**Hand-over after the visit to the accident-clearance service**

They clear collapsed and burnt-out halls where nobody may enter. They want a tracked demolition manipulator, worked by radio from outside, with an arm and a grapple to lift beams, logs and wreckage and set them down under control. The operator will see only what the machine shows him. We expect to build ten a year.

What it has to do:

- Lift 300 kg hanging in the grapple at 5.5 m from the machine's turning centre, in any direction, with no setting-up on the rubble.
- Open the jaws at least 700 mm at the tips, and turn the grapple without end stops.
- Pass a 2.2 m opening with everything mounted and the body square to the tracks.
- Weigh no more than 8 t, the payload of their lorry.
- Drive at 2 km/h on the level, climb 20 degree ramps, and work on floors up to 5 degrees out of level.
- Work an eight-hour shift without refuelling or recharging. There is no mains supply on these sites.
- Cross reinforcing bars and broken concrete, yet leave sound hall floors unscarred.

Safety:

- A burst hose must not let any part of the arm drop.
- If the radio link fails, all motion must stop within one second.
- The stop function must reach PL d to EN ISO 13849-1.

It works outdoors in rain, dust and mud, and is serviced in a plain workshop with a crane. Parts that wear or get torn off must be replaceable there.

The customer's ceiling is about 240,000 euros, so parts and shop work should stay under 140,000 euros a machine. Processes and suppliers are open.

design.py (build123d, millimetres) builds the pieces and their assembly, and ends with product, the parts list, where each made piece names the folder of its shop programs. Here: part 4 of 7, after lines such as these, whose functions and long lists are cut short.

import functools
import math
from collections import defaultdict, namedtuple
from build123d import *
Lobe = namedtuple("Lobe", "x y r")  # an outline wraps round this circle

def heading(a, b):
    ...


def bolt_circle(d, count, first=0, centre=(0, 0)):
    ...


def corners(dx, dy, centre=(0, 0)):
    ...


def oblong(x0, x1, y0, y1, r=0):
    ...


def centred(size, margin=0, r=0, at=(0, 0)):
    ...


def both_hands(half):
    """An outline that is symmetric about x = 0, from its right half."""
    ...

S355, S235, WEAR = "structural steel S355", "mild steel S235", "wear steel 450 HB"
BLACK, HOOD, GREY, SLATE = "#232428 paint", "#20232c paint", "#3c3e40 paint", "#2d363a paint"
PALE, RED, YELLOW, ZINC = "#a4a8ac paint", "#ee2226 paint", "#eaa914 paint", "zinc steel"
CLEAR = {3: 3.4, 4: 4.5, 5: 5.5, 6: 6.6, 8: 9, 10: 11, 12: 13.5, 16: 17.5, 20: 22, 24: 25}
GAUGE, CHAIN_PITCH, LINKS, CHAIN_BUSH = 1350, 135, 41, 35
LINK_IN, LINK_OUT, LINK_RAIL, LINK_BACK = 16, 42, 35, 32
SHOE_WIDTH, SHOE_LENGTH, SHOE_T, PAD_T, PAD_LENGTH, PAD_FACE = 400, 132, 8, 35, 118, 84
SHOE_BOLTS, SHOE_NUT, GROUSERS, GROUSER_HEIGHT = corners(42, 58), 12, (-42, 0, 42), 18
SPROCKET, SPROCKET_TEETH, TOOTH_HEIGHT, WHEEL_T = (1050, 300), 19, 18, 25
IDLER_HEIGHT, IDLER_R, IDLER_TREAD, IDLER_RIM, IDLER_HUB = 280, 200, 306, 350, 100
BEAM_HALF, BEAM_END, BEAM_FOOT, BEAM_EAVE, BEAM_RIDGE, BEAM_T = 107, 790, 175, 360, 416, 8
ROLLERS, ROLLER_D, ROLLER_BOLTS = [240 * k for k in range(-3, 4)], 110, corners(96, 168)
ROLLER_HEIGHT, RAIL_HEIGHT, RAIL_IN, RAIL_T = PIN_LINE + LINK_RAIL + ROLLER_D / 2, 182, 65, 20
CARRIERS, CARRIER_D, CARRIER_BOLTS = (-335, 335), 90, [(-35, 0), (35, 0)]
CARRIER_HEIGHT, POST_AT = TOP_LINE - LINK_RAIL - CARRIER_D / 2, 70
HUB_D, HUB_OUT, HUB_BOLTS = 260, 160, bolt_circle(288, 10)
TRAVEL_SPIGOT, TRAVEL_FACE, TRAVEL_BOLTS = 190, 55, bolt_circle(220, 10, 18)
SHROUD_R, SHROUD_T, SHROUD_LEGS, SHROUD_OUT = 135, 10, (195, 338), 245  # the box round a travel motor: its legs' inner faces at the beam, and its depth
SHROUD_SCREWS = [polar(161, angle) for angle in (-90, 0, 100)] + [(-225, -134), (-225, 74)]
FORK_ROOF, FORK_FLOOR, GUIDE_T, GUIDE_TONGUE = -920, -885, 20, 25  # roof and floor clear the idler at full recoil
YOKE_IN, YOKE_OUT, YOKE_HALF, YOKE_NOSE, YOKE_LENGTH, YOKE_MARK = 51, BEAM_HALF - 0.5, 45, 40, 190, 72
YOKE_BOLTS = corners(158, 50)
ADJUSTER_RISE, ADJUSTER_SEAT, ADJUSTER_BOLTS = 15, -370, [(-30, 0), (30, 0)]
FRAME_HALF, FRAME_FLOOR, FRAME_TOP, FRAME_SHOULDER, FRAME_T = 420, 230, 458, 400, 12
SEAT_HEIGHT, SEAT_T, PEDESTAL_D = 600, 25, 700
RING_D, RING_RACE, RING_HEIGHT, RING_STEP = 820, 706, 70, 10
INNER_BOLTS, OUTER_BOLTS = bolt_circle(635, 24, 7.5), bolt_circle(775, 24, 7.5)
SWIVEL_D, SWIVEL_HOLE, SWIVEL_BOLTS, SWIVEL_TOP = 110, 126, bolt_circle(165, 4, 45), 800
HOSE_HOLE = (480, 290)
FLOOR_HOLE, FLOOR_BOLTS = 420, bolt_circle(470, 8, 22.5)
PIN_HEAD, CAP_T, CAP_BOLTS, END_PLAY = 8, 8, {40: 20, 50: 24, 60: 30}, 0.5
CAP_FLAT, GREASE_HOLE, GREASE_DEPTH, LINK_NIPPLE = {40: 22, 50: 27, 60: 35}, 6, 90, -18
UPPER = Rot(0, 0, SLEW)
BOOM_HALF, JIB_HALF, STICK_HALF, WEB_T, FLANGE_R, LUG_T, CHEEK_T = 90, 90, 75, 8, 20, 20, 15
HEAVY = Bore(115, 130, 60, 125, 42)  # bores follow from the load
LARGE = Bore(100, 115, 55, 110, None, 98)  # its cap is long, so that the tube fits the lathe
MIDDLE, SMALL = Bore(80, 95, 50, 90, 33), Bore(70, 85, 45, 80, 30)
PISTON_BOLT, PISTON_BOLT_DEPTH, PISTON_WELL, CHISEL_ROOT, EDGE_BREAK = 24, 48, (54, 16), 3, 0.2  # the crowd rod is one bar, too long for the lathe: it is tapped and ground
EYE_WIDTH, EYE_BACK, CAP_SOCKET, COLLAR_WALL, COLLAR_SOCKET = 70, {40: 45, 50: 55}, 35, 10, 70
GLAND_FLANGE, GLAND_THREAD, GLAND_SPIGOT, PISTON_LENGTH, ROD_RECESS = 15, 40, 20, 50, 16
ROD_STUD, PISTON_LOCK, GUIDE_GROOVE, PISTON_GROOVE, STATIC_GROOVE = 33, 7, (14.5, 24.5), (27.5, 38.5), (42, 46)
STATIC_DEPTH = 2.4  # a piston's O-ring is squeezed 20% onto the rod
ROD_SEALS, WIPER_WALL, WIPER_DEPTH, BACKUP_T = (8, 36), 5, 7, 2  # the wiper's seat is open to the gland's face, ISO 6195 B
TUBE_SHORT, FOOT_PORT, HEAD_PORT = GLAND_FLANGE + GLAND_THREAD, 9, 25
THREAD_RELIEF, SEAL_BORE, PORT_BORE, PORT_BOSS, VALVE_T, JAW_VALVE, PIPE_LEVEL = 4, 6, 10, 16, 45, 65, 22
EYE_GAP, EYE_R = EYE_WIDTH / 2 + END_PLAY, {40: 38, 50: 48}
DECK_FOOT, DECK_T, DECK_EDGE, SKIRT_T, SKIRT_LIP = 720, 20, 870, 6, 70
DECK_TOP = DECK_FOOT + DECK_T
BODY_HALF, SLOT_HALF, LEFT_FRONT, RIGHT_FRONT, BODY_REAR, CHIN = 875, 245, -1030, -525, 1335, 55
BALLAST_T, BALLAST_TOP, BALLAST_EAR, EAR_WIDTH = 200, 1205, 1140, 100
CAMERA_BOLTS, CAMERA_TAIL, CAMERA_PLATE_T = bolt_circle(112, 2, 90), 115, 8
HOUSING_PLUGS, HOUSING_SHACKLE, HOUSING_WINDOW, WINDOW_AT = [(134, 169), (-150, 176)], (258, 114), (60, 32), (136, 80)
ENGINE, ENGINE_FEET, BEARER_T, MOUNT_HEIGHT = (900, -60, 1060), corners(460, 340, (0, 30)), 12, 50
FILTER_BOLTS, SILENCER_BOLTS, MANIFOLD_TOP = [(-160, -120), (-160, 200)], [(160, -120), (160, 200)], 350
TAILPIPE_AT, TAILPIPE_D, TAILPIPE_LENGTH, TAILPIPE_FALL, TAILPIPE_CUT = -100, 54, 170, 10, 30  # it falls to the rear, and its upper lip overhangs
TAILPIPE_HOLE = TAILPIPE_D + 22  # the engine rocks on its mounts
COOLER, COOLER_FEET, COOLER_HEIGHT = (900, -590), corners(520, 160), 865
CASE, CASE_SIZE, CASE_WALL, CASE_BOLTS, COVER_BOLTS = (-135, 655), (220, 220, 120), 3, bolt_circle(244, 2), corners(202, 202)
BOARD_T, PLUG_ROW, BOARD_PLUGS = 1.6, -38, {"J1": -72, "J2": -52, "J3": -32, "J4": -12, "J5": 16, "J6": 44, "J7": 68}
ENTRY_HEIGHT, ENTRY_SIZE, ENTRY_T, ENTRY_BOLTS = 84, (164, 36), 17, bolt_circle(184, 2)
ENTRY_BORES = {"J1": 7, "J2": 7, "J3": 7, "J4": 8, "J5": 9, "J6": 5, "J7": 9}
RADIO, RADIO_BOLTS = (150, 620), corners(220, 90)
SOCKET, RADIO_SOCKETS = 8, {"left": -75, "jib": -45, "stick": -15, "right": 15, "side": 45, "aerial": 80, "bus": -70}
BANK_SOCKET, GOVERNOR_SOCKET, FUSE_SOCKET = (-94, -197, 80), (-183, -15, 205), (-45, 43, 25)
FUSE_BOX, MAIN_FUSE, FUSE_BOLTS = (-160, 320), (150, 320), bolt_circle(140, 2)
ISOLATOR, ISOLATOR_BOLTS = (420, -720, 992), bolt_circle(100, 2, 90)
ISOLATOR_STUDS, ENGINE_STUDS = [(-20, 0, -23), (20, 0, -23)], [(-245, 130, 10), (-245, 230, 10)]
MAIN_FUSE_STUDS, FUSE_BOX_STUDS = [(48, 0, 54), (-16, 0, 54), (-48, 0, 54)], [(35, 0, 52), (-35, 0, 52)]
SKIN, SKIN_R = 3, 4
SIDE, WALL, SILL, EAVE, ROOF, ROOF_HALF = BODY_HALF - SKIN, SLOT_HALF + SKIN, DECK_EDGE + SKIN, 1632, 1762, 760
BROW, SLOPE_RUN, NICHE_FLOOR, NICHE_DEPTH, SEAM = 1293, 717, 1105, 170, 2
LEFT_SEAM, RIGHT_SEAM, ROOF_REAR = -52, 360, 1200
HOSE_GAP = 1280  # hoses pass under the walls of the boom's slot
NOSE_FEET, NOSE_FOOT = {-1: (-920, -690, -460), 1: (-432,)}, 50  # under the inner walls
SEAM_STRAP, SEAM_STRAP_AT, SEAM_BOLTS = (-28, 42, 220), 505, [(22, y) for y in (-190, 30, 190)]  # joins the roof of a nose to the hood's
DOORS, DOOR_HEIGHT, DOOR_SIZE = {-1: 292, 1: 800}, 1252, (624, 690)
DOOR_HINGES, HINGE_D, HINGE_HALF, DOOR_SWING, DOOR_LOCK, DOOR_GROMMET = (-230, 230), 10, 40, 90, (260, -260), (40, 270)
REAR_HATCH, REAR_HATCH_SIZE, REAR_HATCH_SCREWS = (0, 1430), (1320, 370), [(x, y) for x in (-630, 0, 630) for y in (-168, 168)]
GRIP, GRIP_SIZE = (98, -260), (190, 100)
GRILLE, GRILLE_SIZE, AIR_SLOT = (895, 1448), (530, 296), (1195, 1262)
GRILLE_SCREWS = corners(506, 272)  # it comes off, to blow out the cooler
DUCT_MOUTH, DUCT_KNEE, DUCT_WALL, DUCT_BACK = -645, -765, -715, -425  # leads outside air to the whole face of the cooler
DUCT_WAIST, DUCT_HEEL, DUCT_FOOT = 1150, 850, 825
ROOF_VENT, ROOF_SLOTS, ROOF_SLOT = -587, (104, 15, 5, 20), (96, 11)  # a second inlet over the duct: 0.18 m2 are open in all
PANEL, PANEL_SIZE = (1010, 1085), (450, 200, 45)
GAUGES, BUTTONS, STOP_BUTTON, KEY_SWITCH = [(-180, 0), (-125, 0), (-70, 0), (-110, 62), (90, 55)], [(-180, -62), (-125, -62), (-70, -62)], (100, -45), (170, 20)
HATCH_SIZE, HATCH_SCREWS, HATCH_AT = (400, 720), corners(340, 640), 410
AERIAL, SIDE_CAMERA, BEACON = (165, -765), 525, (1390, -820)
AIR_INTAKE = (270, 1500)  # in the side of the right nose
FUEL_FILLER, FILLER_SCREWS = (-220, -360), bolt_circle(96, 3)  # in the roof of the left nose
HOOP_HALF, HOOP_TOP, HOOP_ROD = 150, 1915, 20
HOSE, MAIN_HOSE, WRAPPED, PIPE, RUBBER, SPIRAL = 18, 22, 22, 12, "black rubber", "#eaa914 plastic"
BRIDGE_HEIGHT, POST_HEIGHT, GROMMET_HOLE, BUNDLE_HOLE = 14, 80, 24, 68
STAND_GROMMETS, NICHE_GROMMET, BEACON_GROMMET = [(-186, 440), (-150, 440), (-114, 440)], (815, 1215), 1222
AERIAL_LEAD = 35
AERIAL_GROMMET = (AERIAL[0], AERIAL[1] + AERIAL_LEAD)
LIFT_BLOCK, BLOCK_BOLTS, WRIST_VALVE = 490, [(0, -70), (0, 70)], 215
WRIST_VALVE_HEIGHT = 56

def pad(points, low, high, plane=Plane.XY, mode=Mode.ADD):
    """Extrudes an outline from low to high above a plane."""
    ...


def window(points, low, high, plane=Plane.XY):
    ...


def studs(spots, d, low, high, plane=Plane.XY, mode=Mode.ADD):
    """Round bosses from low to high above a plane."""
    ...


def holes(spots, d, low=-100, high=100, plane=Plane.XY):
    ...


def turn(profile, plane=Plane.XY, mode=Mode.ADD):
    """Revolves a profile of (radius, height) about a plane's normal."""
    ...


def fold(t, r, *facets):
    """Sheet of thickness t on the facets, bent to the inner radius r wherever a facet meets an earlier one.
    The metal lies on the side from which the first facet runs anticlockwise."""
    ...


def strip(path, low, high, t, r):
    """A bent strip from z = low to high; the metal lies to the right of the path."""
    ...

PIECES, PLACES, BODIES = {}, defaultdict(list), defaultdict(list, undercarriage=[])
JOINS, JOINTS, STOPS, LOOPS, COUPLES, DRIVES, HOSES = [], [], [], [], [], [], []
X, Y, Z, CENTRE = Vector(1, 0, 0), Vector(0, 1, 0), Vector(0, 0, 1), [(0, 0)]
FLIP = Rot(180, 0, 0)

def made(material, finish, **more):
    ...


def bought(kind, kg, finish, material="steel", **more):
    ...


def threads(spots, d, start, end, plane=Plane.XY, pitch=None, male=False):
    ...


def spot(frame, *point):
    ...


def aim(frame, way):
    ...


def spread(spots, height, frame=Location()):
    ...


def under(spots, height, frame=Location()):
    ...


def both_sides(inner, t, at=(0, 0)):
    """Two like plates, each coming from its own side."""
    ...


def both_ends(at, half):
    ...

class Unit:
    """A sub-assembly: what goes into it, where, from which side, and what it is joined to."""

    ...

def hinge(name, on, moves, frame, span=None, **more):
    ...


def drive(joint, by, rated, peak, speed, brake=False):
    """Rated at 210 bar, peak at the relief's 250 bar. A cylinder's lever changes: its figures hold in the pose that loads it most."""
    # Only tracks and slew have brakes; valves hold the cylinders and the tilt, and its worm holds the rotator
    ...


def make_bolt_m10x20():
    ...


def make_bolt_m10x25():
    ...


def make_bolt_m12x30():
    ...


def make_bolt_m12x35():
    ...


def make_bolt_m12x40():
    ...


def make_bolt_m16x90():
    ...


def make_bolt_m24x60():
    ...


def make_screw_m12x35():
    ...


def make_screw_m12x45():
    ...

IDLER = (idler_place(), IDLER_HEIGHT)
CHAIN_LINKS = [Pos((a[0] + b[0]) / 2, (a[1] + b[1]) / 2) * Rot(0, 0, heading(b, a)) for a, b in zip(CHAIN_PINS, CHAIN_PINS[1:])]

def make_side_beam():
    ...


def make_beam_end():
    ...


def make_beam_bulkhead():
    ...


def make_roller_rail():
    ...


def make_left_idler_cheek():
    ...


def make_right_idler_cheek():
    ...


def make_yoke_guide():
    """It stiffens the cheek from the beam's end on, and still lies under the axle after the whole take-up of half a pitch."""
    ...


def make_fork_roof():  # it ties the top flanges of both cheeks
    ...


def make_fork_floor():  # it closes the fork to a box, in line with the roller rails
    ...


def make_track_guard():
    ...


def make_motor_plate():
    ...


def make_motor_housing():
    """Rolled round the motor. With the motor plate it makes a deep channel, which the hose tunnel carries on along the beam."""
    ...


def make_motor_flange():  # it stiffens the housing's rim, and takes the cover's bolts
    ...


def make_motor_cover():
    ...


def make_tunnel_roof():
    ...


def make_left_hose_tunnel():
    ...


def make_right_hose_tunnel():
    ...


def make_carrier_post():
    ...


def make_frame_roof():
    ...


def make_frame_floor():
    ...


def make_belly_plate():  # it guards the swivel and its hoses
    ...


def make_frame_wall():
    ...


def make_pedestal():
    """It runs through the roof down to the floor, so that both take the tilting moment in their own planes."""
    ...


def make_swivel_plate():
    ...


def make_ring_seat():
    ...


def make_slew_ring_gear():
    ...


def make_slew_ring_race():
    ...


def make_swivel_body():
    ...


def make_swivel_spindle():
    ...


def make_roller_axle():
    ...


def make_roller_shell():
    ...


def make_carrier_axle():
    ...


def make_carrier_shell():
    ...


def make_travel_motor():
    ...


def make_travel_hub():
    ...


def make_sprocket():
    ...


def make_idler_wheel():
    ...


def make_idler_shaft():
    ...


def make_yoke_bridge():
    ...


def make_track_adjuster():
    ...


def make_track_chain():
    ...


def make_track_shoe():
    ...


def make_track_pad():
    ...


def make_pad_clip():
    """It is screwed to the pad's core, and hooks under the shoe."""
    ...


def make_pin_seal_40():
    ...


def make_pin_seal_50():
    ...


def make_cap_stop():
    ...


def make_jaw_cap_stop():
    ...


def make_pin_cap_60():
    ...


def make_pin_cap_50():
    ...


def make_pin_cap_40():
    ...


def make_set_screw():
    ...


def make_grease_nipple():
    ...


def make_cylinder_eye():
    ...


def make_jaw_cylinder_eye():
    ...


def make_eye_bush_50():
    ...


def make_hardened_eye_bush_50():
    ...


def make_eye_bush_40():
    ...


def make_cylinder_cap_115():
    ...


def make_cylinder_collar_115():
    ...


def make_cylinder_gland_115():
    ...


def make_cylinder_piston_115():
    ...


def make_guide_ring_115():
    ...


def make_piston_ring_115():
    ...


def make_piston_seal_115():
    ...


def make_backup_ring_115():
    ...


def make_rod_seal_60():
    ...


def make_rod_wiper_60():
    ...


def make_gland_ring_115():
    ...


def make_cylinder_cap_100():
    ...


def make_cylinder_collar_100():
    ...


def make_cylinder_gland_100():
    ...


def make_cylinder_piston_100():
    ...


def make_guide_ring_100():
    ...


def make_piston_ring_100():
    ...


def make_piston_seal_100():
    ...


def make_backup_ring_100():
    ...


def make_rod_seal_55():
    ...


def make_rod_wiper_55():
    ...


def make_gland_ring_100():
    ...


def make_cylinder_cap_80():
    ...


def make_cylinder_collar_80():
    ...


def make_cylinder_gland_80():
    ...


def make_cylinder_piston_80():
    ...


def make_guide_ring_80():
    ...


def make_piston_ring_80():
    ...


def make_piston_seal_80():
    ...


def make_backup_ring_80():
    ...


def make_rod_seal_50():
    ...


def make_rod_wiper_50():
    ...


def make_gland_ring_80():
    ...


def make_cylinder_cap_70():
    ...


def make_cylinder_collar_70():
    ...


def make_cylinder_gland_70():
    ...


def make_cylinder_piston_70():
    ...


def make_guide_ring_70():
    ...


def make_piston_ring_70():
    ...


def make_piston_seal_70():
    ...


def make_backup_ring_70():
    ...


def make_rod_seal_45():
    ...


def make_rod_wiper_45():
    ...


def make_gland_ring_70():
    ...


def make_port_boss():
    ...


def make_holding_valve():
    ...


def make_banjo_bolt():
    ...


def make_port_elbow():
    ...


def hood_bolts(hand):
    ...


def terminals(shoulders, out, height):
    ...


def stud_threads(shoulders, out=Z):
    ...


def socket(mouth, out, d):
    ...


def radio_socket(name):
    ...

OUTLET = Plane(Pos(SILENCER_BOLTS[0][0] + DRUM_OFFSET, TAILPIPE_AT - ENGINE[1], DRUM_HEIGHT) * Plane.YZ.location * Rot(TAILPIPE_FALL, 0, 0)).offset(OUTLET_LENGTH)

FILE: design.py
@bought("lid for the die-cast enclosure 220 x 220, with foamed-in gasket", 0.5, PALE, "aluminium")
def make_controller_cover():
    with BuildPart() as p:
        pad(centred(CASE_SIZE, 0, 8), 0, 4)
        holes(COVER_BOLTS, CLEAR[6])
    return p.part


@bought("split cable entry frame, IP66, with gasket and seven slit grommets that grip", 0.12, "black plastic", "PA6")
def make_cable_entry():
    with BuildPart() as p:
        pad(centred((ENTRY_SIZE[0] + 40, ENTRY_SIZE[1] + 20), 0, 6), 0, 4)
        pad(centred(ENTRY_SIZE, 2, 4), 4, ENTRY_T)
        holes(ENTRY_BOLTS, CLEAR[6])
        for ref, bore in ENTRY_BORES.items():
            holes([(BOARD_PLUGS[ref], 0)], bore)
    return p.part


def wall_box(width, height, depth, bolts):
    pad(oblong(-width / 2 - 20, width / 2 + 20, -height / 2, height / 2, 6), 0, 6)
    pad(oblong(-width / 2, width / 2, -height / 2, height / 2, 6), 6, depth)
    holes(bolts, CLEAR[6])


@bought("radio receiver with two stop relays (PL d, open 0.5 s after loss of the link) and five-channel video transmitter, CAN, 24 V 3 A, IP67", 1.9, "#d9a520 paint", "aluminium")
def make_radio_unit():
    with BuildPart() as p:
        wall_box(200, 130, 70, RADIO_BOLTS)
        for name in RADIO_SOCKETS:
            socket(*radio_socket(name), {"aerial": 8, "bus": 36}.get(name, 16))
    return p.part


@bought("sealed fuse box 24 V with 10 A blade fuse, M8 feed studs, Deutsch outlet", 0.4, "black plastic", "PA6", threads=stud_threads(FUSE_BOX_STUDS))
def make_fuse_box():
    with BuildPart() as p:
        wall_box(120, 70, 45, FUSE_BOLTS)
        socket(FUSE_SOCKET, Y, 18)
        terminals(FUSE_BOX_STUDS, Z, 7)
    return p.part


@bought("bolt-down fuse 32 V 175 A in its holder, M8 studs, two of them outlets", 0.2, "black plastic", "PA6", threads=stud_threads(MAIN_FUSE_STUDS))
def make_main_fuse():
    with BuildPart() as p:
        wall_box(120, 40, 45, FUSE_BOLTS)
        terminals(MAIN_FUSE_STUDS, Z, 9)
    return p.part


@bought("battery isolator switch 24 V 250 A, M8 studs", 0.4, "red plastic", "PA6", threads=stud_threads(ISOLATOR_STUDS, -Z))
def make_isolator():
    with BuildPart() as p:
        pad(oblong(-36, 36, -60, 60, 10), 0, 6)
        holes(ISOLATOR_BOLTS, CLEAR[6])
        studs(CENTRE, 70, 6, 45)
        pad(oblong(-28, 28, -7, 7, 5), 45, 80)
        pad(oblong(-33, 33, -16, 16, 6), -14, 0)
        terminals(ISOLATOR_STUDS, -Z, 9)
    return p.part


@made(S355, BLACK)
def make_isolator_post():
    """It holds the isolator behind the opening in the left door's grip."""
    with BuildPart() as p:
        pad(both_hands([(55, DECK_TOP - ISOLATOR[2]), (55, 65, 12)]), -WEB_T, 0)
        window(oblong(-35, 35, -18, 18, 6), -WEB_T, 0)
        holes(ISOLATOR_BOLTS, 6)
    return p.part


# ---------------------------------------------------------------- noses and hood

NOSES = {-1: (LEFT_FRONT + SKIN, LEFT_SEAM - SEAM), 1: (RIGHT_FRONT + SKIN, RIGHT_SEAM - SEAM)}
RISE = (ROOF - BROW) / SLOPE_RUN
HATCH = Plane((NOSES[1][0], (WALL + ROOF_HALF) / 2, BROW), x_dir=-Y, z_dir=(-RISE, 0, 1)).location * Pos(0, HATCH_AT, SKIN)
HOOD_REAR = BODY_REAR - SKIN


def skin(hand, first, *more):
    """Facets are given for the right side, and mirrored for the left."""
    fold(SKIN, SKIN_R, *([(x, hand * y, z) for x, y, z in facet] for facet in (first[::hand], *more)))


def sill(front, rear):
    return [(front, SIDE, SILL), (rear, SIDE, SILL), (rear, BODY_HALF - SKIRT_LIP, SILL), (front, BODY_HALF - SKIRT_LIP, SILL)]


def nose_face(hand):
    front, rear = NOSES[hand]
    line = [(front, DECK_EDGE), (front, BROW), (front + SLOPE_RUN, ROOF), (rear, ROOF)]
    with BuildPart() as p:
        skin(hand, *([(x0, ROOF_HALF, z0), (x0, WALL, z0), (x1, WALL, z1), (x1, ROOF_HALF, z1)] if z0 > DECK_EDGE else
                     [(x0, SIDE, z0), (x0, WALL, z0), (x1, WALL, z1), (x1, ROOF_HALF, z1), (x1, ROOF_HALF, NICHE_FLOOR), (x1, SIDE, NICHE_FLOOR)]
                     for (x0, z0), (x1, z1) in zip(line, line[1:])))
        if hand > 0:
            window(centred(HATCH_SIZE, -50, 40), -10, 10, Plane(HATCH))
            holes(HATCH_SCREWS, CLEAR[6], -10, 10, Plane(HATCH))
        else:
            holes(CENTRE, 70, 0, SKIN, Plane((*FUEL_FILLER, ROOF)))
            holes(FILLER_SCREWS, CLEAR[6], 0, SKIN, Plane((*FUEL_FILLER, ROOF)))
    return p.part


def nose_side(hand):
    front, rear = NOSES[hand]
    shoulder, niche = front + (EAVE - NICHE_FLOOR) / RISE, front + NICHE_DEPTH
    crest = [(shoulder, SIDE, EAVE), (front + SLOPE_RUN, ROOF_HALF, ROOF)]
    with BuildPart() as p:
        skin(hand, [(rear, SIDE, SILL), (front, SIDE, SILL), (front, SIDE, NICHE_FLOOR), crest[0], (rear, SIDE, EAVE)],
             [(niche, SIDE, NICHE_FLOOR + RISE * NICHE_DEPTH), *crest, (niche, ROOF_HALF, BROW + RISE * NICHE_DEPTH)],
             [(rear, SIDE, EAVE), *((x + 1, y, z) for x, y, z in crest), (rear, ROOF_HALF, ROOF)], sill(front, rear))
        holes(hood_bolts(hand), CLEAR[8], DECK_EDGE, SILL)
        if hand > 0:
            holes(CENTRE, 74, 0, SKIN, Plane(on_side(hand, *AIR_INTAKE)))
            holes(FILLER_SCREWS, CLEAR[6], 0, SKIN, Plane(on_side(hand, *AIR_INTAKE)))
    return p.part


def nose_wall(hand):
    front, rear = NOSES[hand]
    with BuildPart() as p:
        pad([(front + CHIN + 5, DECK_TOP + SEAM), (LEFT_SEAM - 110, DECK_TOP + SEAM), (LEFT_SEAM - 110, HOSE_GAP, 30), (rear, HOSE_GAP),
             (rear, ROOF), (front + SLOPE_RUN, ROOF), (front, BROW), (front, SILL), (front + 8, SILL)], 0, SKIN)
    return p.part


def nose_niche(hand):
    front = NOSES[hand][0]
    back, rise = front + NICHE_DEPTH, RISE * NICHE_DEPTH
    corner = [(back, ROOF_HALF, BROW + rise), (back, ROOF_HALF, NICHE_FLOOR)]
    with BuildPart() as p:
        skin(hand, [(front, ROOF_HALF, NICHE_FLOOR), (front, ROOF_HALF, BROW), *corner], [*corner, (back, SIDE, NICHE_FLOOR), (back, SIDE, NICHE_FLOOR + rise - 3)],
             [(front, ROOF_HALF, NICHE_FLOOR), (back - 10, ROOF_HALF, NICHE_FLOOR), (back - 10, SIDE, NICHE_FLOOR), (front, SIDE, NICHE_FLOOR)])
        holes([(hand * NICHE_GROMMET[0], NICHE_GROMMET[1])], GROMMET_HOLE, back - 10, back + 10, Plane.YZ)  # camera cable
    return p.part


@made(S235, HOOD)
def make_left_nose_face():
    return nose_face(-1)


@made(S235, HOOD)
def make_left_nose_side():
    return nose_side(-1)


@made(S235, HOOD)
def make_left_nose_wall():
    return nose_wall(-1)


@made(S235, HOOD)
def make_left_nose_niche():
    return nose_niche(-1)


@made(S235, HOOD)
def make_right_nose_face():
    return nose_face(1)


@made(S235, HOOD)
def make_right_nose_side():
    return nose_side(1)


@made(S235, HOOD)
def make_right_nose_wall():
    return nose_wall(1)


@made(S235, HOOD)
def make_right_nose_niche():
    return nose_niche(1)


@made(S235, HOOD)
def make_nose_foot():
    with BuildPart() as p:
        pad(centred((NOSE_FOOT, NOSE_FOOT)), 0, WEB_T)
        holes(CENTRE, 10)
    return p.part


@made(S235, HOOD)
def make_seam_strap():
    front, rear, half = SEAM_STRAP
    with BuildPart() as p:
        pad(oblong(front, rear, -half, half, 8), -WEB_T, 0)
        holes(SEAM_BOLTS, 8)
    return p.part


@made(S235, HOOD)
def make_service_hatch():
    with BuildPart() as p:
        pad(centred(HATCH_SIZE, 0, 60), 0, SKIN)
        holes(HATCH_SCREWS, CLEAR[6])
    return p.part


@made(S235, HOOD)
def make_hood_roof():
    rear = [(ROOF_REAR, -ROOF_HALF, ROOF), (ROOF_REAR, ROOF_HALF, ROOF)]
    flanks = ([(x, s * ROOF_HALF, ROOF), (ROOF_REAR, s * ROOF_HALF, ROOF), (HOOD_REAR, s * SIDE, EAVE), (x, s * SIDE, EAVE)] for s, x in ((-1, LEFT_SEAM), (1, RIGHT_SEAM)))
    with BuildPart() as p:
        skin(1, [(LEFT_SEAM, -ROOF_HALF, ROOF), *rear, (RIGHT_SEAM, ROOF_HALF, ROOF), (RIGHT_SEAM, -WALL, ROOF), (LEFT_SEAM, -WALL, ROOF)], *flanks,
             [(ROOF_REAR, 1 - ROOF_HALF, ROOF), (ROOF_REAR, ROOF_HALF - 1, ROOF), (HOOD_REAR, SIDE - 1, EAVE), (HOOD_REAR, 1 - SIDE, EAVE)])
        with BuildSketch(Plane((GRILLE[0], ROOF_VENT, ROOF))):
            with GridLocations(*ROOF_SLOTS):
                SlotOverall(*ROOF_SLOT)
        extrude(amount=SKIN, mode=Mode.SUBTRACT)
        holes([AERIAL_GROMMET], GROMMET_HOLE, ROOF, ROOF + SKIN)
        for hand in NOSES:
            holes(SEAM_BOLTS, CLEAR[8], 0, SKIN, Plane(seam_place(hand)))
    return p.part


def hood_side(hand):
    front, cut = NOSES[hand][1] + SEAM, (-BODY_HALF, BODY_HALF, Plane.XZ)
    with BuildPart() as p:
        skin(hand, [(HOOD_REAR, SIDE, SILL), (front, SIDE, SILL), (front, SIDE, EAVE), (HOOD_REAR, SIDE, EAVE)], sill(front, HOOD_REAR))
        holes(hood_bolts(hand), CLEAR[8], DECK_EDGE, SILL)
        window(centred(DOOR_SIZE, SEAM, 6, (DOORS[hand], DOOR_HEIGHT)), *cut)
        if hand < 0:
            window(centred(GRILLE_SIZE, 0, 6, GRILLE), *cut)
            window(centred(PANEL_SIZE, 0, 6, PANEL), *cut)
        window(oblong(*AIR_SLOT, GRILLE[1] - GRILLE_SIZE[1] / 2, GRILLE[1] + GRILLE_SIZE[1] / 2, 6), *cut)
    return p.part


@made(S235, HOOD)
def make_left_hood_side():
    return hood_side(-1)


@made(S235, HOOD)
def make_right_hood_side():
    return hood_side(1)


@made(S235, HOOD)
def make_hood_back():
    with BuildPart() as p:
        pad(oblong(-SIDE, SIDE, BALLAST_TOP - 40, EAVE), 0, SKIN)
        window(centred(REAR_HATCH_SIZE, -35, 20, REAR_HATCH), 0, SKIN)
        holes(REAR_HATCH_SCREWS, CLEAR[6], plane=Plane((*REAR_HATCH, 0)))
        holes([(BEACON[1], BEACON_GROMMET)], GROMMET_HOLE)
    return p.part


@made(S235, HOOD)
def make_rear_hatch():  # it lets the cooling air out, and a hand in to the engine's oil filter
    fall = (BODY_REAR - ENGINE[0] - OUTLET.origin.X) * math.tan(math.radians(TAILPIPE_FALL))
    pipe = (TAILPIPE_AT, round(ENGINE[2] + MANIFOLD_TOP + OUTLET.origin.Z - fall - REAR_HATCH[1]))
    slots = [place.position for place in GridLocations(305, 28, 4, 10)]
    with BuildPart() as p:
        pad(centred(REAR_HATCH_SIZE, 0, 20), 0, 2)
        with BuildSketch():
            with Locations(*(at for at in slots if abs(at.X - pipe[0]) > 180 or abs(at.Y - pipe[1]) > 55)):
                SlotOverall(280, 11)
        extrude(amount=2, mode=Mode.SUBTRACT)
        holes([pipe], TAILPIPE_HOLE)
        holes(REAR_HATCH_SCREWS, CLEAR[6])
    return p.part


@made(S235, HOOD)
def make_rear_hatch_frame():  # it stiffens the opening
    with BuildPart() as p:
        pad(centred(REAR_HATCH_SIZE, 0, 20), 0, SKIRT_T)
        window(centred(REAR_HATCH_SIZE, -32, 20), 0, SKIRT_T)
        holes(REAR_HATCH_SCREWS, 6)
    return p.part


@made(S235, HOOD)
def make_filler_ring():  # it backs the sheet under the gasket of the fuel filler, and of the air intake
    with BuildPart() as p:
        studs(CENTRE, 120, 0, WEB_T)
        holes(CENTRE, 74)
        holes(FILLER_SCREWS, 6)
    return p.part


@made(S235, HOOD)
def make_hood_front():
    corner = [(RIGHT_SEAM, -WALL, ROOF), (RIGHT_SEAM, -WALL, HOSE_GAP)]
    with BuildPart() as p:
        skin(1, [(LEFT_SEAM, -WALL, corner[1][2]), (LEFT_SEAM, -WALL, ROOF), *corner], [*corner, (RIGHT_SEAM, SLOT_HALF - SEAM, corner[1][2]), (RIGHT_SEAM, SLOT_HALF - SEAM, ROOF)])
    return p.part


@made(S235, BLACK)
def make_lifting_hoop():  # it lifts the hood only
    spring = HOOP_TOP - HOOP_HALF - ROOF + 120
    with BuildPart() as p:
        with BuildLine() as bow:
            Line((-HOOP_HALF, 0), (-HOOP_HALF, spring))
            ThreePointArc((-HOOP_HALF, spring), (0, spring + HOOP_HALF), (HOOP_HALF, spring))
            Line((HOOP_HALF, spring), (HOOP_HALF, 0))
        with BuildSketch(Plane((-HOOP_HALF, 0, 0), z_dir=Y)):
            Circle(HOOP_ROD / 2)
        sweep(path=bow.wire())
    return p.part


@made(S235, HOOD)
def make_door_frame():
    with BuildPart() as p:
        pad(centred(DOOR_SIZE, 18, 8), 0, SKIRT_T)
        window(centred(DOOR_SIZE, -28, 15), 0, SKIRT_T)
    return p.part


@made(S235, HOOD)
def make_door():
    with BuildPart() as p:
        pad(centred(DOOR_SIZE, 0, 5), 0, SKIN)
        window(centred(GRIP_SIZE, 0, 4, GRIP), 0, SKIN)
        holes([DOOR_LOCK], 22.5)
    return p.part


@made(S235, HOOD)
def make_camera_door():
    with BuildPart() as p:
        add(make_door())
        holes([DOOR_GROMMET], GROMMET_HOLE)
    return p.part


@made(S355, HOOD)
def make_camera_riser():
    with BuildPart() as p:
        pad(oblong(-70, 70, -70, 0), 0, SKIRT_T)
    return p.part


def hinge_half(hand, low, high):
    """z is the hinge's axis; the leaf lies on the sheet."""
    studs(CENTRE, HINGE_D, low, high)
    pad(oblong(*sorted((0, 14 * hand)), HINGE_D / 2 - 2, HINGE_D / 2), low, high)


@bought("pin half of a weld-on lift-off hinge 10 x 80, with stop", 0.04, HOOD)
def make_hinge_pin():
    with BuildPart() as p:
        hinge_half(-1, -HINGE_HALF, 0)
        turn([(0, 0), (2.95, 0), (2.95, 24), (2, 26), (0, 26)])
        pad(oblong(-3, HINGE_D / 2 - 2, -10, -3), -12, -0.5)
        pad(oblong(-3, HINGE_D / 2 - 2, -10, -5.5), -0.5, 12)
    return p.part


@bought("socket half of a weld-on lift-off hinge 10 x 80", 0.03, HOOD)
def make_hinge_socket():
    with BuildPart() as p:
        hinge_half(1, 0, HINGE_HALF)
        holes(CENTRE, 6.2, 0, 28)
    return p.part


DOOR_LOCK_UNIT = "quarter-turn key lock M22 x 1, with detent"

@bought(DOOR_LOCK_UNIT, 0.03, "black plastic", "zinc", threads=threads(CENTRE, 22, 0, -8.5, pitch=1, male=True))
def make_lock_body():
    with BuildPart() as p:
        turn([(7.05, -8.5), (11, -8.5), (11, 0), (14, 0), (13, 3), (7.05, 3), (7.05, 0.05), (8.55, 0.05), (8.55, -3.05), (7.05, -3.05)])
    return p.part


@bought(DOOR_LOCK_UNIT, 0.02, "black plastic", "zinc", threads=threads(CENTRE, 6, -SKIN - SKIRT_T - 2.8, -1))
def make_lock_barrel():
    with BuildPart() as p:
        studs(CENTRE, 14, -SKIN - SKIRT_T, 3)
        studs(CENTRE, 17, -3, 0)
        pad(centred((9, 9), 0, 1), -SKIN - SKIRT_T - 2.8, 0)
        holes(CENTRE, 6, -20, -1)
        window(centred((2, 9)), 1, 3)
    return p.part


@made(S235, ZINC)
def make_lock_tongue():
    with BuildPart() as p:
        pad([Lobe(0, 0, 11), Lobe(34, 0, 8)], 0, SKIN)
        window(centred((9.3, 9.3), 0, 1), 0, SKIN)
    return p.part


def recess(size, depth):
    """A tray that is open at z = 0."""
    x, y, gap = size[0] / 2, size[1] / 2, SKIN_R + 0.5
    skin(1, [(*at, -depth) for at in corners(*size[:2])[::-1]],
         *([(s * x, gap - y, -depth), (s * x, y - gap, -depth), (s * x, y - gap, 0), (s * x, gap - y, 0)] for s in (-1, 1)),
         *([(gap - x, s * y, -depth), (x - gap, s * y, -depth), (x - gap, s * y, 0), (gap - x, s * y, 0)] for s in (-1, 1)))


@made(S235, HOOD)
def make_door_grip():
    with BuildPart() as p:
        recess(GRIP_SIZE, 35)
    return p.part


@made(S235, HOOD)
def make_open_door_grip():
    with BuildPart() as p:
        add(make_door_grip())
        window(oblong(-20, 74, -33, 33, 20), -40, -30)  # for the isolator
    return p.part


@made(S235, BLACK)
def make_control_panel():
    with BuildPart() as p:
        recess(PANEL_SIZE, PANEL_SIZE[2])
        holes([*BUTTONS, STOP_BUTTON, KEY_SWITCH, *GAUGES], 22.5)  # IEC 60947-5-1
    return p.part


@made(S235, PALE)
def make_grille():
    with BuildPart() as p:
        pad(centred(GRILLE_SIZE, -SEAM, 4), 0, 2)
        with BuildSketch():
            with GridLocations(61, 14, 8, 18):
                SlotOverall(56, 10)
        extrude(amount=2, mode=Mode.SUBTRACT)
        holes(GRILLE_SCREWS, CLEAR[6])
    return p.part


@made(S235, HOOD)
def make_grille_frame():
    with BuildPart() as p:
        pad(centred(GRILLE_SIZE, 3, 4), 0, SKIRT_T)
        window(centred(GRILLE_SIZE, -20, 15), 0, SKIRT_T)
        holes(GRILLE_SCREWS, 6)
    return p.part


DUCT_HALF, DUCT_SILL, DUCT_TOP = GRILLE_SIZE[0] / 2 + 4, GRILLE[1] - GRILLE_SIZE[1] / 2 - 4, DECK_TOP + COOLER_HEIGHT + 8


@made(S235, PALE)
def make_duct_cheek():
    floor = [(-SIDE, DUCT_SILL - 8), (DUCT_KNEE - 7, DUCT_SILL - 8), (DUCT_WALL - 8, DUCT_WAIST), (DUCT_WALL - 8, DUCT_HEEL - 6), (DUCT_MOUTH, DUCT_FOOT - 12)]
    with BuildPart() as p:
        pad([*floor, (DUCT_MOUTH, DUCT_TOP - 4), (DUCT_BACK + 8, DUCT_TOP + 30), (DUCT_BACK + 8, ROOF), (-ROOF_HALF, ROOF, SKIN_R), (-SIDE, EAVE)], 0, SKIN)
    return p.part


@made(S235, PALE)
def make_duct_floor():
    with BuildPart() as p:
        strip([(-SIDE, DUCT_SILL), (DUCT_KNEE, DUCT_SILL), (DUCT_WALL, DUCT_WAIST), (DUCT_WALL, DUCT_HEEL), (DUCT_MOUTH - 3, DUCT_FOOT)],
              -DUCT_HALF, DUCT_HALF, SKIN, SKIN_R)  # dirt falls out at its foot
    return p.part


@made(S235, PALE)
def make_duct_top():  # it sheds rain from the roof's slots in front of the cooler
    with BuildPart() as p:
        strip([(DUCT_MOUTH, DUCT_TOP), (DUCT_BACK, DUCT_TOP + 38), (DUCT_BACK, ROOF)], -DUCT_HALF, DUCT_HALF, SKIN, SKIN_R)
    return p.part


PANEL_STUD = threads(CENTRE, 22, 0, -14, pitch=1, male=True)


def panel_fitting(head, depth):
    turn([(0, -depth), (10, -depth), (10, -14), (11, -14), (11, 0), *head])


@bought("panel lock nut M22 x 1", 0.008, ZINC, threads=threads(CENTRE, 22, 0, 5, pitch=1))
def make_panel_nut():
    with BuildPart() as p:
        pad(bolt_circle(31, 6), 0, 5)
        holes(CENTRE, 22)
    return p.part


@bought("push button 22 mm, 24 V 2 A, IP67", 0.03, "red plastic", "PA6", threads=PANEL_STUD)
def make_push_button():
    with BuildPart() as p:
        panel_fitting([(18, 0), (18, 10, 2), (14, 10), (14, 16, 3), (0, 16)], 35)
    return p.part


@bought("emergency stop button 22 mm, two opening contacts, 24 V 4 A, IP67", 0.06, "red plastic", "PA6", threads=PANEL_STUD)
def make_stop_button():
    with BuildPart() as p:
        panel_fitting([(16, 0), (16, 20), (28, 22), (28, 38, 10), (0, 40)], 45)
    return p.part


@bought("key switch 22 mm, 24 V 2 A, IP67", 0.06, "chrome", threads=PANEL_STUD)
def make_key_switch():
    with BuildPart() as p:
        panel_fitting([(15, 0), (14, 12), (0, 12)], 40)
        pad(oblong(-1.5, 1.5, -11, 11), 12, 36)
    return p.part


@bought("panel pressure gauge 50 mm, 400 bar, centre back connection", 0.15, "white plastic", "stainless steel", threads=PANEL_STUD)
def make_gauge():
    with BuildPart() as p:
        panel_fitting([(26, 0), (26, 24, 2), (23, 24), (23, 21), (0, 21)], 25)
    return p.part


@made(S235, BLACK)
def make_aerial_shelf():
    with BuildPart() as p:
        pad(oblong(-110, 110, -85, 65, 10), 0, CAMERA_PLATE_T)
        holes(bolt_circle(150, 2), 6)
        holes([(0, AERIAL_LEAD)], 32)
    return p.part


@bought("dome aerial 2.4 and 5.8 GHz, with coax lead", 0.4, "black plastic", "ASA")
def make_aerial():
    with BuildPart() as p:
        pad([Lobe(-75, 0, 12), Lobe(0, -0.1, 62), Lobe(75, 0, 12), Lobe(0, 0.1, 62)], 0, 6)
        turn([(0, 0), (62, 0), (46, 62, 10), (0, 62)])
        holes(bolt_circle(150, 2), CLEAR[6])
    return p.part


@bought("amber warning lamp, LED 24 V 6 W, M10 stud, with leads", 0.25, "#f5a20f plastic", "PC", threads=threads(CENTRE, 10, 0, -14, male=True))
def make_beacon():
    with BuildPart() as p:
        turn([(0, -14), (5, -14), (5, 0), (30, 0), (30, 30), (38, 34), (38, 108, 30), (0, 108)])
    return p.part


# ---------------------------------------------------------------- holds for hoses and cables


def tie_bridge(high, t):
    with BuildPart() as p:
        pad(both_hands([(18, 0), (18, high, 4)]), -t / 2, t / 2)
        window(oblong(-8, 8, high - 2 * (t + 1), high - t - 1, 2), -t, t)
    return p.part


@made(S235, BLACK)
def make_tie_bridge():
    return tie_bridge(BRIDGE_HEIGHT, 4)


@made(S355, BLACK)
def make_tie_post():
    return tie_bridge(POST_HEIGHT, SKIRT_T)


def grommet(bore, hole, t):
    a, neck, rim = bore / 2, hole / 2, hole / 2 + 2
    with BuildPart() as p:
        turn([(a, -t - 2), (neck - 1, -t - 2), (neck + 1.2, -t), (neck, -t), (neck, 0), (rim, 0), (rim, 2), (a, 2)])
    return p.part


@bought("rubber grommet 18 for a 24 hole in 3 sheet", 0.004, RUBBER, "rubber EPDM")
def make_grommet():
    return grommet(HOSE, GROMMET_HOLE, SKIN)


@bought("rubber grommet 18 for a 24 hole in 6 plate", 0.005, RUBBER, "rubber NBR")
def make_plate_grommet():
    return grommet(HOSE, GROMMET_HOLE, SKIRT_T)


@bought("rubber grommet 60 for a 68 hole in 6 plate", 0.012, RUBBER, "rubber NBR")
def make_bundle_grommet():
    return grommet(60, BUNDLE_HOLE, SKIRT_T)


@bought("rubber grommet 60 for a 68 hole in 12 plate", 0.018, RUBBER, "rubber NBR")
def make_wall_grommet():
    return grommet(60, BUNDLE_HOLE, FRAME_T)


@bought("oblong rubber grommet for a 60 by 32 window in 12 plate", 0.012, RUBBER, "rubber NBR")
def make_window_grommet():
    with BuildPart() as p:
        pad(centred(HOUSING_WINDOW, 0, 10), 0, FRAME_T)
        for z in (-2, FRAME_T):
            pad(centred(HOUSING_WINDOW, 2, 12), z, z + 2)
        window(centred(HOUSING_WINDOW, -3, 7), -2, FRAME_T + 2)
    return p.part


@bought("hydraulic distribution block, two lines of three ports, 350 bar", 3, ZINC)
def make_lift_block():
    with BuildPart() as p:
        pad(oblong(-35, 35, -82, 82, 4), 0, 10)
        pad(oblong(-35, 35, -55, 55, 4), 10, 50)
        holes(BLOCK_BOLTS, CLEAR[10])
    return p.part


@bought("proportional valve block, 3 sections with pilot checks and port reliefs, CAN, 24 V 1 A, M12 socket", 4, BLACK)
def make_wrist_valve():
    with BuildPart() as p:
        pad(oblong(-40, 40, -82, 82, 4), 0, 10)
        pad(oblong(-40, 40, -58, 58, 4), 10, WRIST_VALVE_HEIGHT)
        socket((0, -40, WRIST_VALVE_HEIGHT + SOCKET), Z, 16)
        holes(BLOCK_BOLTS, CLEAR[10])
    return p.part


# ---------------------------------------------------------------- assembly, in the order of work


def track_axes(side):
    """side is -1 on the left. Gives the track's axes, and places for round parts and for plates, measured outward."""
    frame = Pos(0, side * GAUGE / 2) * Plane.XZ.location
    at = lambda x, y, out=0: Pos(x, y, -side * out) * Rot(90 + 90 * side, 0, 0)
    lay = lambda x, y, out, t: (Pos(x, y, out if side < 0 else -out - t), -side * math.copysign(1, out) * Z)
    return frame, at, lay


ALONG, LEVEL = Rot(0, 90, 0), Rot(-90, 0, 0)  # a piece's z laid along x, or along y


def build_side_frame(side, name):
    frame, at, lay = track_axes(side)
    u = Unit(f"{name} side frame", "undercarriage", frame)
    beam = u.put(make_side_beam, Rot(0, 90 * side, 0))
    u.put(make_beam_bulkhead, Pos(ADJUSTER_SEAT, 0) * ALONG, way=-Y, weld=beam)
    u.put(make_roller_rail, *(Pos(0, RAIL_HEIGHT) * LEVEL * Rot(0, 0, a) for a in (0, 180)), way=-Z, weld=beam)
    front = u.put(make_beam_end, Pos(-BEAM_END - FRAME_T, 0) * ALONG, way=-Z, weld=beam)
    rear = u.put(make_beam_end, Pos(BEAM_END, 0) * ALONG, weld=beam)
    cheeks = []
    for make, a in ((make_left_idler_cheek, 90), (make_right_idler_cheek, -90)):
        cheeks += u.put(make, way=-X, weld=front)
        heights = (IDLER_HEIGHT + YOKE_HALF + 1 + GUIDE_T / 2, IDLER_HEIGHT - YOKE_HALF - GUIDE_T / 2)
        u.put(make_yoke_guide, *(Pos(0, y) * Rot(a, 0, 0) for y in heights), way=-X, far=400, weld=cheeks[-1:] + front)
    u.put(make_fork_floor, Pos(0, RAIL_HEIGHT) * LEVEL * Rot(0, 0, -90), way=-Z, weld=cheeks + front)
    u.put(make_fork_roof, ALONG, way=-Z, far=400, weld=cheeks + front)
    u.put(make_track_guard, *both_sides(BEAM_HALF, BEAM_T), weld=beam)
    plate = u.put(make_motor_plate, lay(*SPROCKET, -TRAVEL_FACE - 20, 20), weld=rear)
    tunnel = u.put(make_left_hose_tunnel if side < 0 else make_right_hose_tunnel, way=side * Z, weld=beam)
    tunnel += u.put(make_tunnel_roof, Pos(0, SHROUD_LEGS[1] + SHROUD_T / 2) * Rot(90 * side, 0, 0), way=Y, weld=beam + tunnel)
    housing = u.put(make_motor_housing, lay(*SPROCKET, -SHROUD_OUT, SHROUD_OUT - TRAVEL_FACE - 20), weld=plate + rear + tunnel)
    u.put(make_motor_flange, lay(*SPROCKET, -SHROUD_OUT - FRAME_T, FRAME_T), weld=housing)
    u.put(make_carrier_post, *(lay(x, CARRIER_HEIGHT, -POST_AT - 15, 15) for x in CARRIERS), weld=beam)
    return u, beam


def build_idler(frame, side, name):
    u = Unit(f"{name} idler and yoke", "undercarriage", frame)
    bridge = Pos(YOKE_LENGTH, 0) * ALONG
    u.put(make_yoke_bridge, bridge)
    u.put(make_track_adjuster, bridge * Pos(0, ADJUSTER_RISE, 20) * Rot(0, 0, 90 + 90 * side))
    u.put(make_bolt_m12x35, *under(ADJUSTER_BOLTS, 0, bridge * Pos(0, ADJUSTER_RISE)))
    u.put(make_idler_shaft, way=-X)
    u.put(make_idler_wheel, body=f"{name} idler", with_last=True)
    u.put(make_bolt_m12x40, *spread(YOKE_BOLTS, 20, bridge), far=100)
    hinge(f"{name} idler", "undercarriage", f"{name} idler", frame)
    return u


def build_track(machine, side, name):
    frame, at, lay = track_axes(side)
    u = machine.within(frame)
    u.take(build_idler(frame * Pos(*IDLER), side, name), -X, 1000)
    for k, x in enumerate(ROLLERS, 1):
        place, body = Pos(x, ROLLER_HEIGHT), f"{name} roller {k}"
        u.put(make_roller_axle, place, way=-Y)
        u.put(make_roller_shell, place, body=body, with_last=True)
        hinge(body, "undercarriage", body, frame * place)
    u.put(make_bolt_m12x40, *(p for x in ROLLERS for p in under(ROLLER_BOLTS, -8, Pos(x, ROLLER_HEIGHT) * LEVEL)))
    for k, x in enumerate(CARRIERS, 1):
        place, body = at(x, CARRIER_HEIGHT), f"{name} carrier {k}"
        u.put(make_carrier_axle, place, way=-side * Y)
        u.put(make_carrier_shell, place, body=body, with_last=True)
        u.put(make_bolt_m12x30, *under(CARRIER_BOLTS, -POST_AT - 15, place), way=[35 * Z, 300 * side * Y])
        hinge(body, "undercarriage", body, frame * Pos(x, CARRIER_HEIGHT))
    hub, body = at(*SPROCKET), f"{name} sprocket"
    motor = u.put(make_travel_motor, hub, far=450) + u.put(make_travel_hub, hub, body=body, with_last=True)
    u.put(make_screw_m12x35, *under(TRAVEL_BOLTS, -TRAVEL_FACE - 20, hub))
    cover = -SHROUD_OUT - FRAME_T - SKIRT_T
    u.put(make_motor_cover, lay(*SPROCKET, cover, SKIRT_T))
    u.put(make_bolt_m10x20, *(at(SPROCKET[0] + x, SPROCKET[1] + y, cover) * FLIP for x, y in SHROUD_SCREWS))
    sprocket = u.put(make_sprocket, hub * Pos(0, 0, -WHEEL_T / 2), body=body)
    u.put(make_screw_m12x45, *spread(HUB_BOLTS, WHEEL_T / 2, hub), body=body)
    chain = u.put(make_track_chain, way="wound")
    for link in CHAIN_LINKS:
        seat = link * LEVEL * Pos(0, 0, LINK_BACK + SHOE_T)
        u.put(make_track_shoe, seat)
        u.put(make_bolt_m12x40, *spread(SHOE_BOLTS, 0, seat))
        u.put(make_track_pad, seat)
        u.put(make_pad_clip, *(seat * Rot(0, 0, a) * Pos(0, -SHOE_WIDTH / 2, -SHOE_T) * Plane.XZ.location for a in (0, 180)), far=25)
    hinge(f"{name} track", "undercarriage", body, frame * Pos(*SPROCKET))
    drive(f"{name} track", motor, 5400, 6400, 180, brake=True)
    COUPLES.append({"follows": f"{name} idler", "drive": f"{name} track", "between": [BODIES[f"{name} idler"][0], *sprocket], "belt": chain[0]})


def build_undercarriage(machine):
    u = machine.within(Location(), "undercarriage")
    across = Plane.YZ.location
    floor = u.put(make_frame_floor, Pos(0, 0, FRAME_FLOOR))
    pedestal = u.put(make_pedestal, Pos(0, 0, FRAME_FLOOR + FRAME_T), weld=floor)
    u.put(make_swivel_plate, Pos(0, 0, FRAME_TOP), weld=pedestal)
    walls = u.put(make_frame_wall, *(Pos(x - FRAME_T / 2, 0) * across for x in (30 - FRAME_HALF, FRAME_HALF - 30)), way=Y, weld=floor)
    roof = u.put(make_frame_roof, across, way=Y, weld=walls + pedestal)
    u.put(make_ring_seat, Pos(0, 0, SEAT_HEIGHT - SEAT_T), weld=pedestal)
    for side, name in ((-1, "left"), (1, "right")):
        side_frame, beam = build_side_frame(side, name)
        u.take(side_frame, -side * Z)
        JOINS.extend([beam[0], other, "weld"] for other in floor + walls + roof)
    u.put(make_wall_grommet, *spread(both_hands([HOSE_HOLE]), FRAME_HALF - 30 + FRAME_T / 2, across), far=20)
    for side, name in ((-1, "left"), (1, "right")):
        build_track(machine, side, name)
    swivel = Pos(0, 0, FRAME_TOP + FRAME_T)
    u.put(make_swivel_body, swivel, way=-Z, far=600)  # it goes in, and comes out, through the floor
    u.put(make_swivel_spindle, swivel * UPPER, body="deck", with_last=True)
    u.put(make_bolt_m12x30, *under(SWIVEL_BOLTS, -FRAME_T - 16, swivel))
    u.put(make_belly_plate, Pos(0, 0, FRAME_FLOOR - BEAM_T), way=-Z, far=150)
    u.put(make_bolt_m10x20, *under(FLOOR_BOLTS, FRAME_FLOOR - BEAM_T), far=150)
    ring = u.put(make_slew_ring_gear, UPPER * Pos(0, 0, SEAT_HEIGHT))
    u.put(make_slew_ring_race, UPPER * Pos(0, 0, SEAT_HEIGHT + RING_STEP), body="deck", with_last=True)
    u.put(make_bolt_m16x90, *spread(INNER_BOLTS, SEAT_HEIGHT + RING_HEIGHT))
    hinge("slew", "undercarriage", "deck", Pos(0, 0, SEAT_HEIGHT))
    return ring


SEATS = {}


def weld_stop(u, host, name, pin, at, angle=0):
    """The stop for a pin's cap, on the left of its fork."""
    place = Pos(*at) * Rot(0, 0, angle)
    SEATS[name] = (u.frame * place, u.body, pin)
    u.put(make_cap_stop if pin.d > 40 else make_jaw_cap_stop, place * Pos(0, 0, -pin.grip / 2) * FLIP * Pos(0, CAP_FLAT[pin.d] + END_PLAY), weld=host)


def pin_up(machine, make, name):
    """A pin from the right, its cap and two bolts from the left."""
    frame, body, (d, grip, feeds) = SEATS[name]
    u, cap = machine.within(frame, body), Pos(0, 0, -grip / 2) * FLIP
    u.put(make, Pos(0, 0, grip / 2), far=grip + 40)
    if feeds:
        u.put(make_grease_nipple, Pos(0, 0, grip / 2 + PIN_HEAD))
    u.put({40: make_pin_cap_40, 50: make_pin_cap_50, 60: make_pin_cap_60}[d], cap)
    u.put(make_bolt_m10x25, *spread(bolt_circle(CAP_BOLTS[d], 2), CAP_T, cap))
    return u


def line_eye(u, make_bush, eye, middle, pin, width):
    u.put(make_bush, middle, press=eye)
    u.put(make_pin_seal_50 if pin == 50 else make_pin_seal_40, *(middle * face for face in both_ends((0, 0), width / 2)), far=30, press=eye)


RAM_PARTS = {
    HEAVY: (make_cylinder_cap_115, make_cylinder_collar_115, make_cylinder_gland_115, make_cylinder_piston_115,
            make_piston_seal_115, make_backup_ring_115, make_rod_seal_60, make_rod_wiper_60, make_gland_ring_115, make_guide_ring_115, make_piston_ring_115),
    LARGE: (make_cylinder_cap_100, make_cylinder_collar_100, make_cylinder_gland_100, make_cylinder_piston_100,
            make_piston_seal_100, make_backup_ring_100, make_rod_seal_55, make_rod_wiper_55, make_gland_ring_100, make_guide_ring_100, make_piston_ring_100),
    MIDDLE: (make_cylinder_cap_80, make_cylinder_collar_80, make_cylinder_gland_80, make_cylinder_piston_80,
            make_piston_seal_80, make_backup_ring_80, make_rod_seal_50, make_rod_wiper_50, make_gland_ring_80, make_guide_ring_80, make_piston_ring_80),
    SMALL: (make_cylinder_cap_70, make_cylinder_collar_70, make_cylinder_gland_70, make_cylinder_piston_70,
            make_piston_seal_70, make_backup_ring_70, make_rod_seal_45, make_rod_wiper_45, make_gland_ring_70, make_guide_ring_70, make_piston_ring_70),
}
VALVES, FLOWS = {}, []


def build_ram(name, on, moves, foot, head, size, barrel, shut, make_tube, make_rod, roll=0, valve_at_head=False, stop=(None, 0), make_valve=make_holding_valve, pin=50, nipples=180):
    """A cylinder between two pins, given as axes with z along them. Gives the unit, and its barrel and piston."""
    make_cap, make_collar, make_gland, make_piston, make_piston_seal, make_backup, make_rod_seal, make_wiper, make_ring, make_guide, make_static = RAM_PARTS[size]
    make_eye, make_bush = (make_cylinder_eye, make_eye_bush_50) if pin == 50 else (make_jaw_cylinder_eye, make_eye_bush_40)
    if size in (HEAVY, LARGE):
        make_bush = make_hardened_eye_bush_50
    reach = (foot.inverse() * head).position
    frame, length = foot * Rot(0, 0, heading((0, 0), tuple(reach))) * ALONG, reach.length
    at = lambda z: Pos(0, 0, z) * Rot(0, 0, roll)
    start, end = EYE_BACK[pin] + size.floor, barrel - TUBE_SHORT
    piston, across = start + length - shut, Rot(0, 0, nipples) * Rot(0, -90, 0)
    ports = [at(z) * Pos(0, size.tube / 2 + COLLAR_WALL + PORT_BOSS) * LEVEL * Rot(0, 0, a) for z, a in ((start + FOOT_PORT, 180), (end - HEAD_PORT, 0))]
    nipple = Pos(0, EYE_R[pin]) * LEVEL
    u = Unit(f"{name} cylinder", f"{name} barrel", frame)
    tube = u.put(make_tube, at(start))
    cap = u.put(make_cap, at(EYE_BACK[pin]), way=-Z, weld=tube)
    collar = u.put(make_collar, at(end), weld=tube)
    u.put(make_port_boss, *(port * Pos(0, 0, -PORT_BOSS) for port in ports), weld=(*cap, *collar))
    line_eye(u, make_bush, u.put(make_eye, across, way=-X, weld=cap), across, pin, EYE_WIDTH)
    u.put(make_grease_nipple, across * nipple)
    gland = Unit(f"{name} gland", u.body, frame)
    housing = gland.put(make_gland, at(end))
    for z in ROD_SEALS:
        gland.put(make_rod_seal, at(end + z))
    gland.put(make_wiper, at(barrel - WIPER_DEPTH), press=housing)
    gland.put(make_ring, at(end + GLAND_THREAD - THREAD_RELIEF / 2), way=-Z)
    inner = Unit(f"{name} rod and piston", f"{name} rod", frame)
    shoulder = piston + PISTON_LENGTH - ROD_RECESS
    rod = inner.put(make_rod, at(shoulder) * Rot(0, 0 if size.stud else -90, 0))
    eye = Pos(0, 0, length) * Rot(0, 0, nipples) * ALONG
    line_eye(inner, make_bush, inner.put(make_eye, eye, way=-X, weld=rod), eye, pin, EYE_WIDTH)
    inner.put(make_grease_nipple, eye * nipple)
    inner.take(gland, -Z, barrel)
    if stop[0]:
        inner.put(stop[0], at(piston + PISTON_LENGTH), way=-Z, far=400)
        inner.put(make_set_screw, at(piston + PISTON_LENGTH + 25) * Pos(0, size.rod / 2 + 8) * LEVEL)
    sealed = Unit(f"{name} piston", inner.body, frame)
    plunger = sealed.put(make_piston, at(piston))
    sealed.put(make_static, at(piston + sum(STATIC_GROOVE) / 2 if size.stud else shoulder - STATIC_DEPTH / 2))
    for make, z in ((make_backup, PISTON_GROOVE[0]), (make_piston_seal, PISTON_GROOVE[0] + BACKUP_T), (make_backup, PISTON_GROOVE[1] - BACKUP_T)):
        sealed.put(make, at(piston + z))
    sealed.put(make_guide, at(piston), way="wound")
    inner.take(sealed, -Z, 300)
    if size.stud:
        inner.put(make_set_screw, at(piston + PISTON_LOCK) * Pos(0, size.stud / 2 + 8) * LEVEL)
    else:
        inner.put(make_bolt_m24x60, at(piston + PISTON_WELL[1]) * FLIP)
    u.take(inner, Z, barrel)
    valve, elbow = ports[::-1] if valve_at_head else ports
    u.put(make_port_elbow, elbow)
    u.put(make_valve, valve)
    u.put(make_banjo_bolt, valve * Pos(0, 0, VALVE_T))
    VALVES[name] = (frame * valve, frame * elbow)
    FLOWS.append({"of": "oil", "bar": 250, "in": spot(frame * ports[0], 0, 0, 2), "out": spot(frame, 0, 0, start + 0.5), "bore": 6})
    stroke = end - GLAND_SPIGOT - start - PISTON_LENGTH - stop[1]
    hinge(f"{name} cylinder swing", on, u.body, foot)
    JOINTS.append({"name": f"{name} stroke", "type": "slide", "on": u.body, "moves": inner.body, "at": spot(frame, 0, 0, end),
                   "axis": aim(frame, Z), "range": [shut - length, shut + stroke - length]})
    LOOPS.append({"between": [inner.body, moves], "at": head.position, "axis": aim(head, Z)})
    return u, tube + plunger
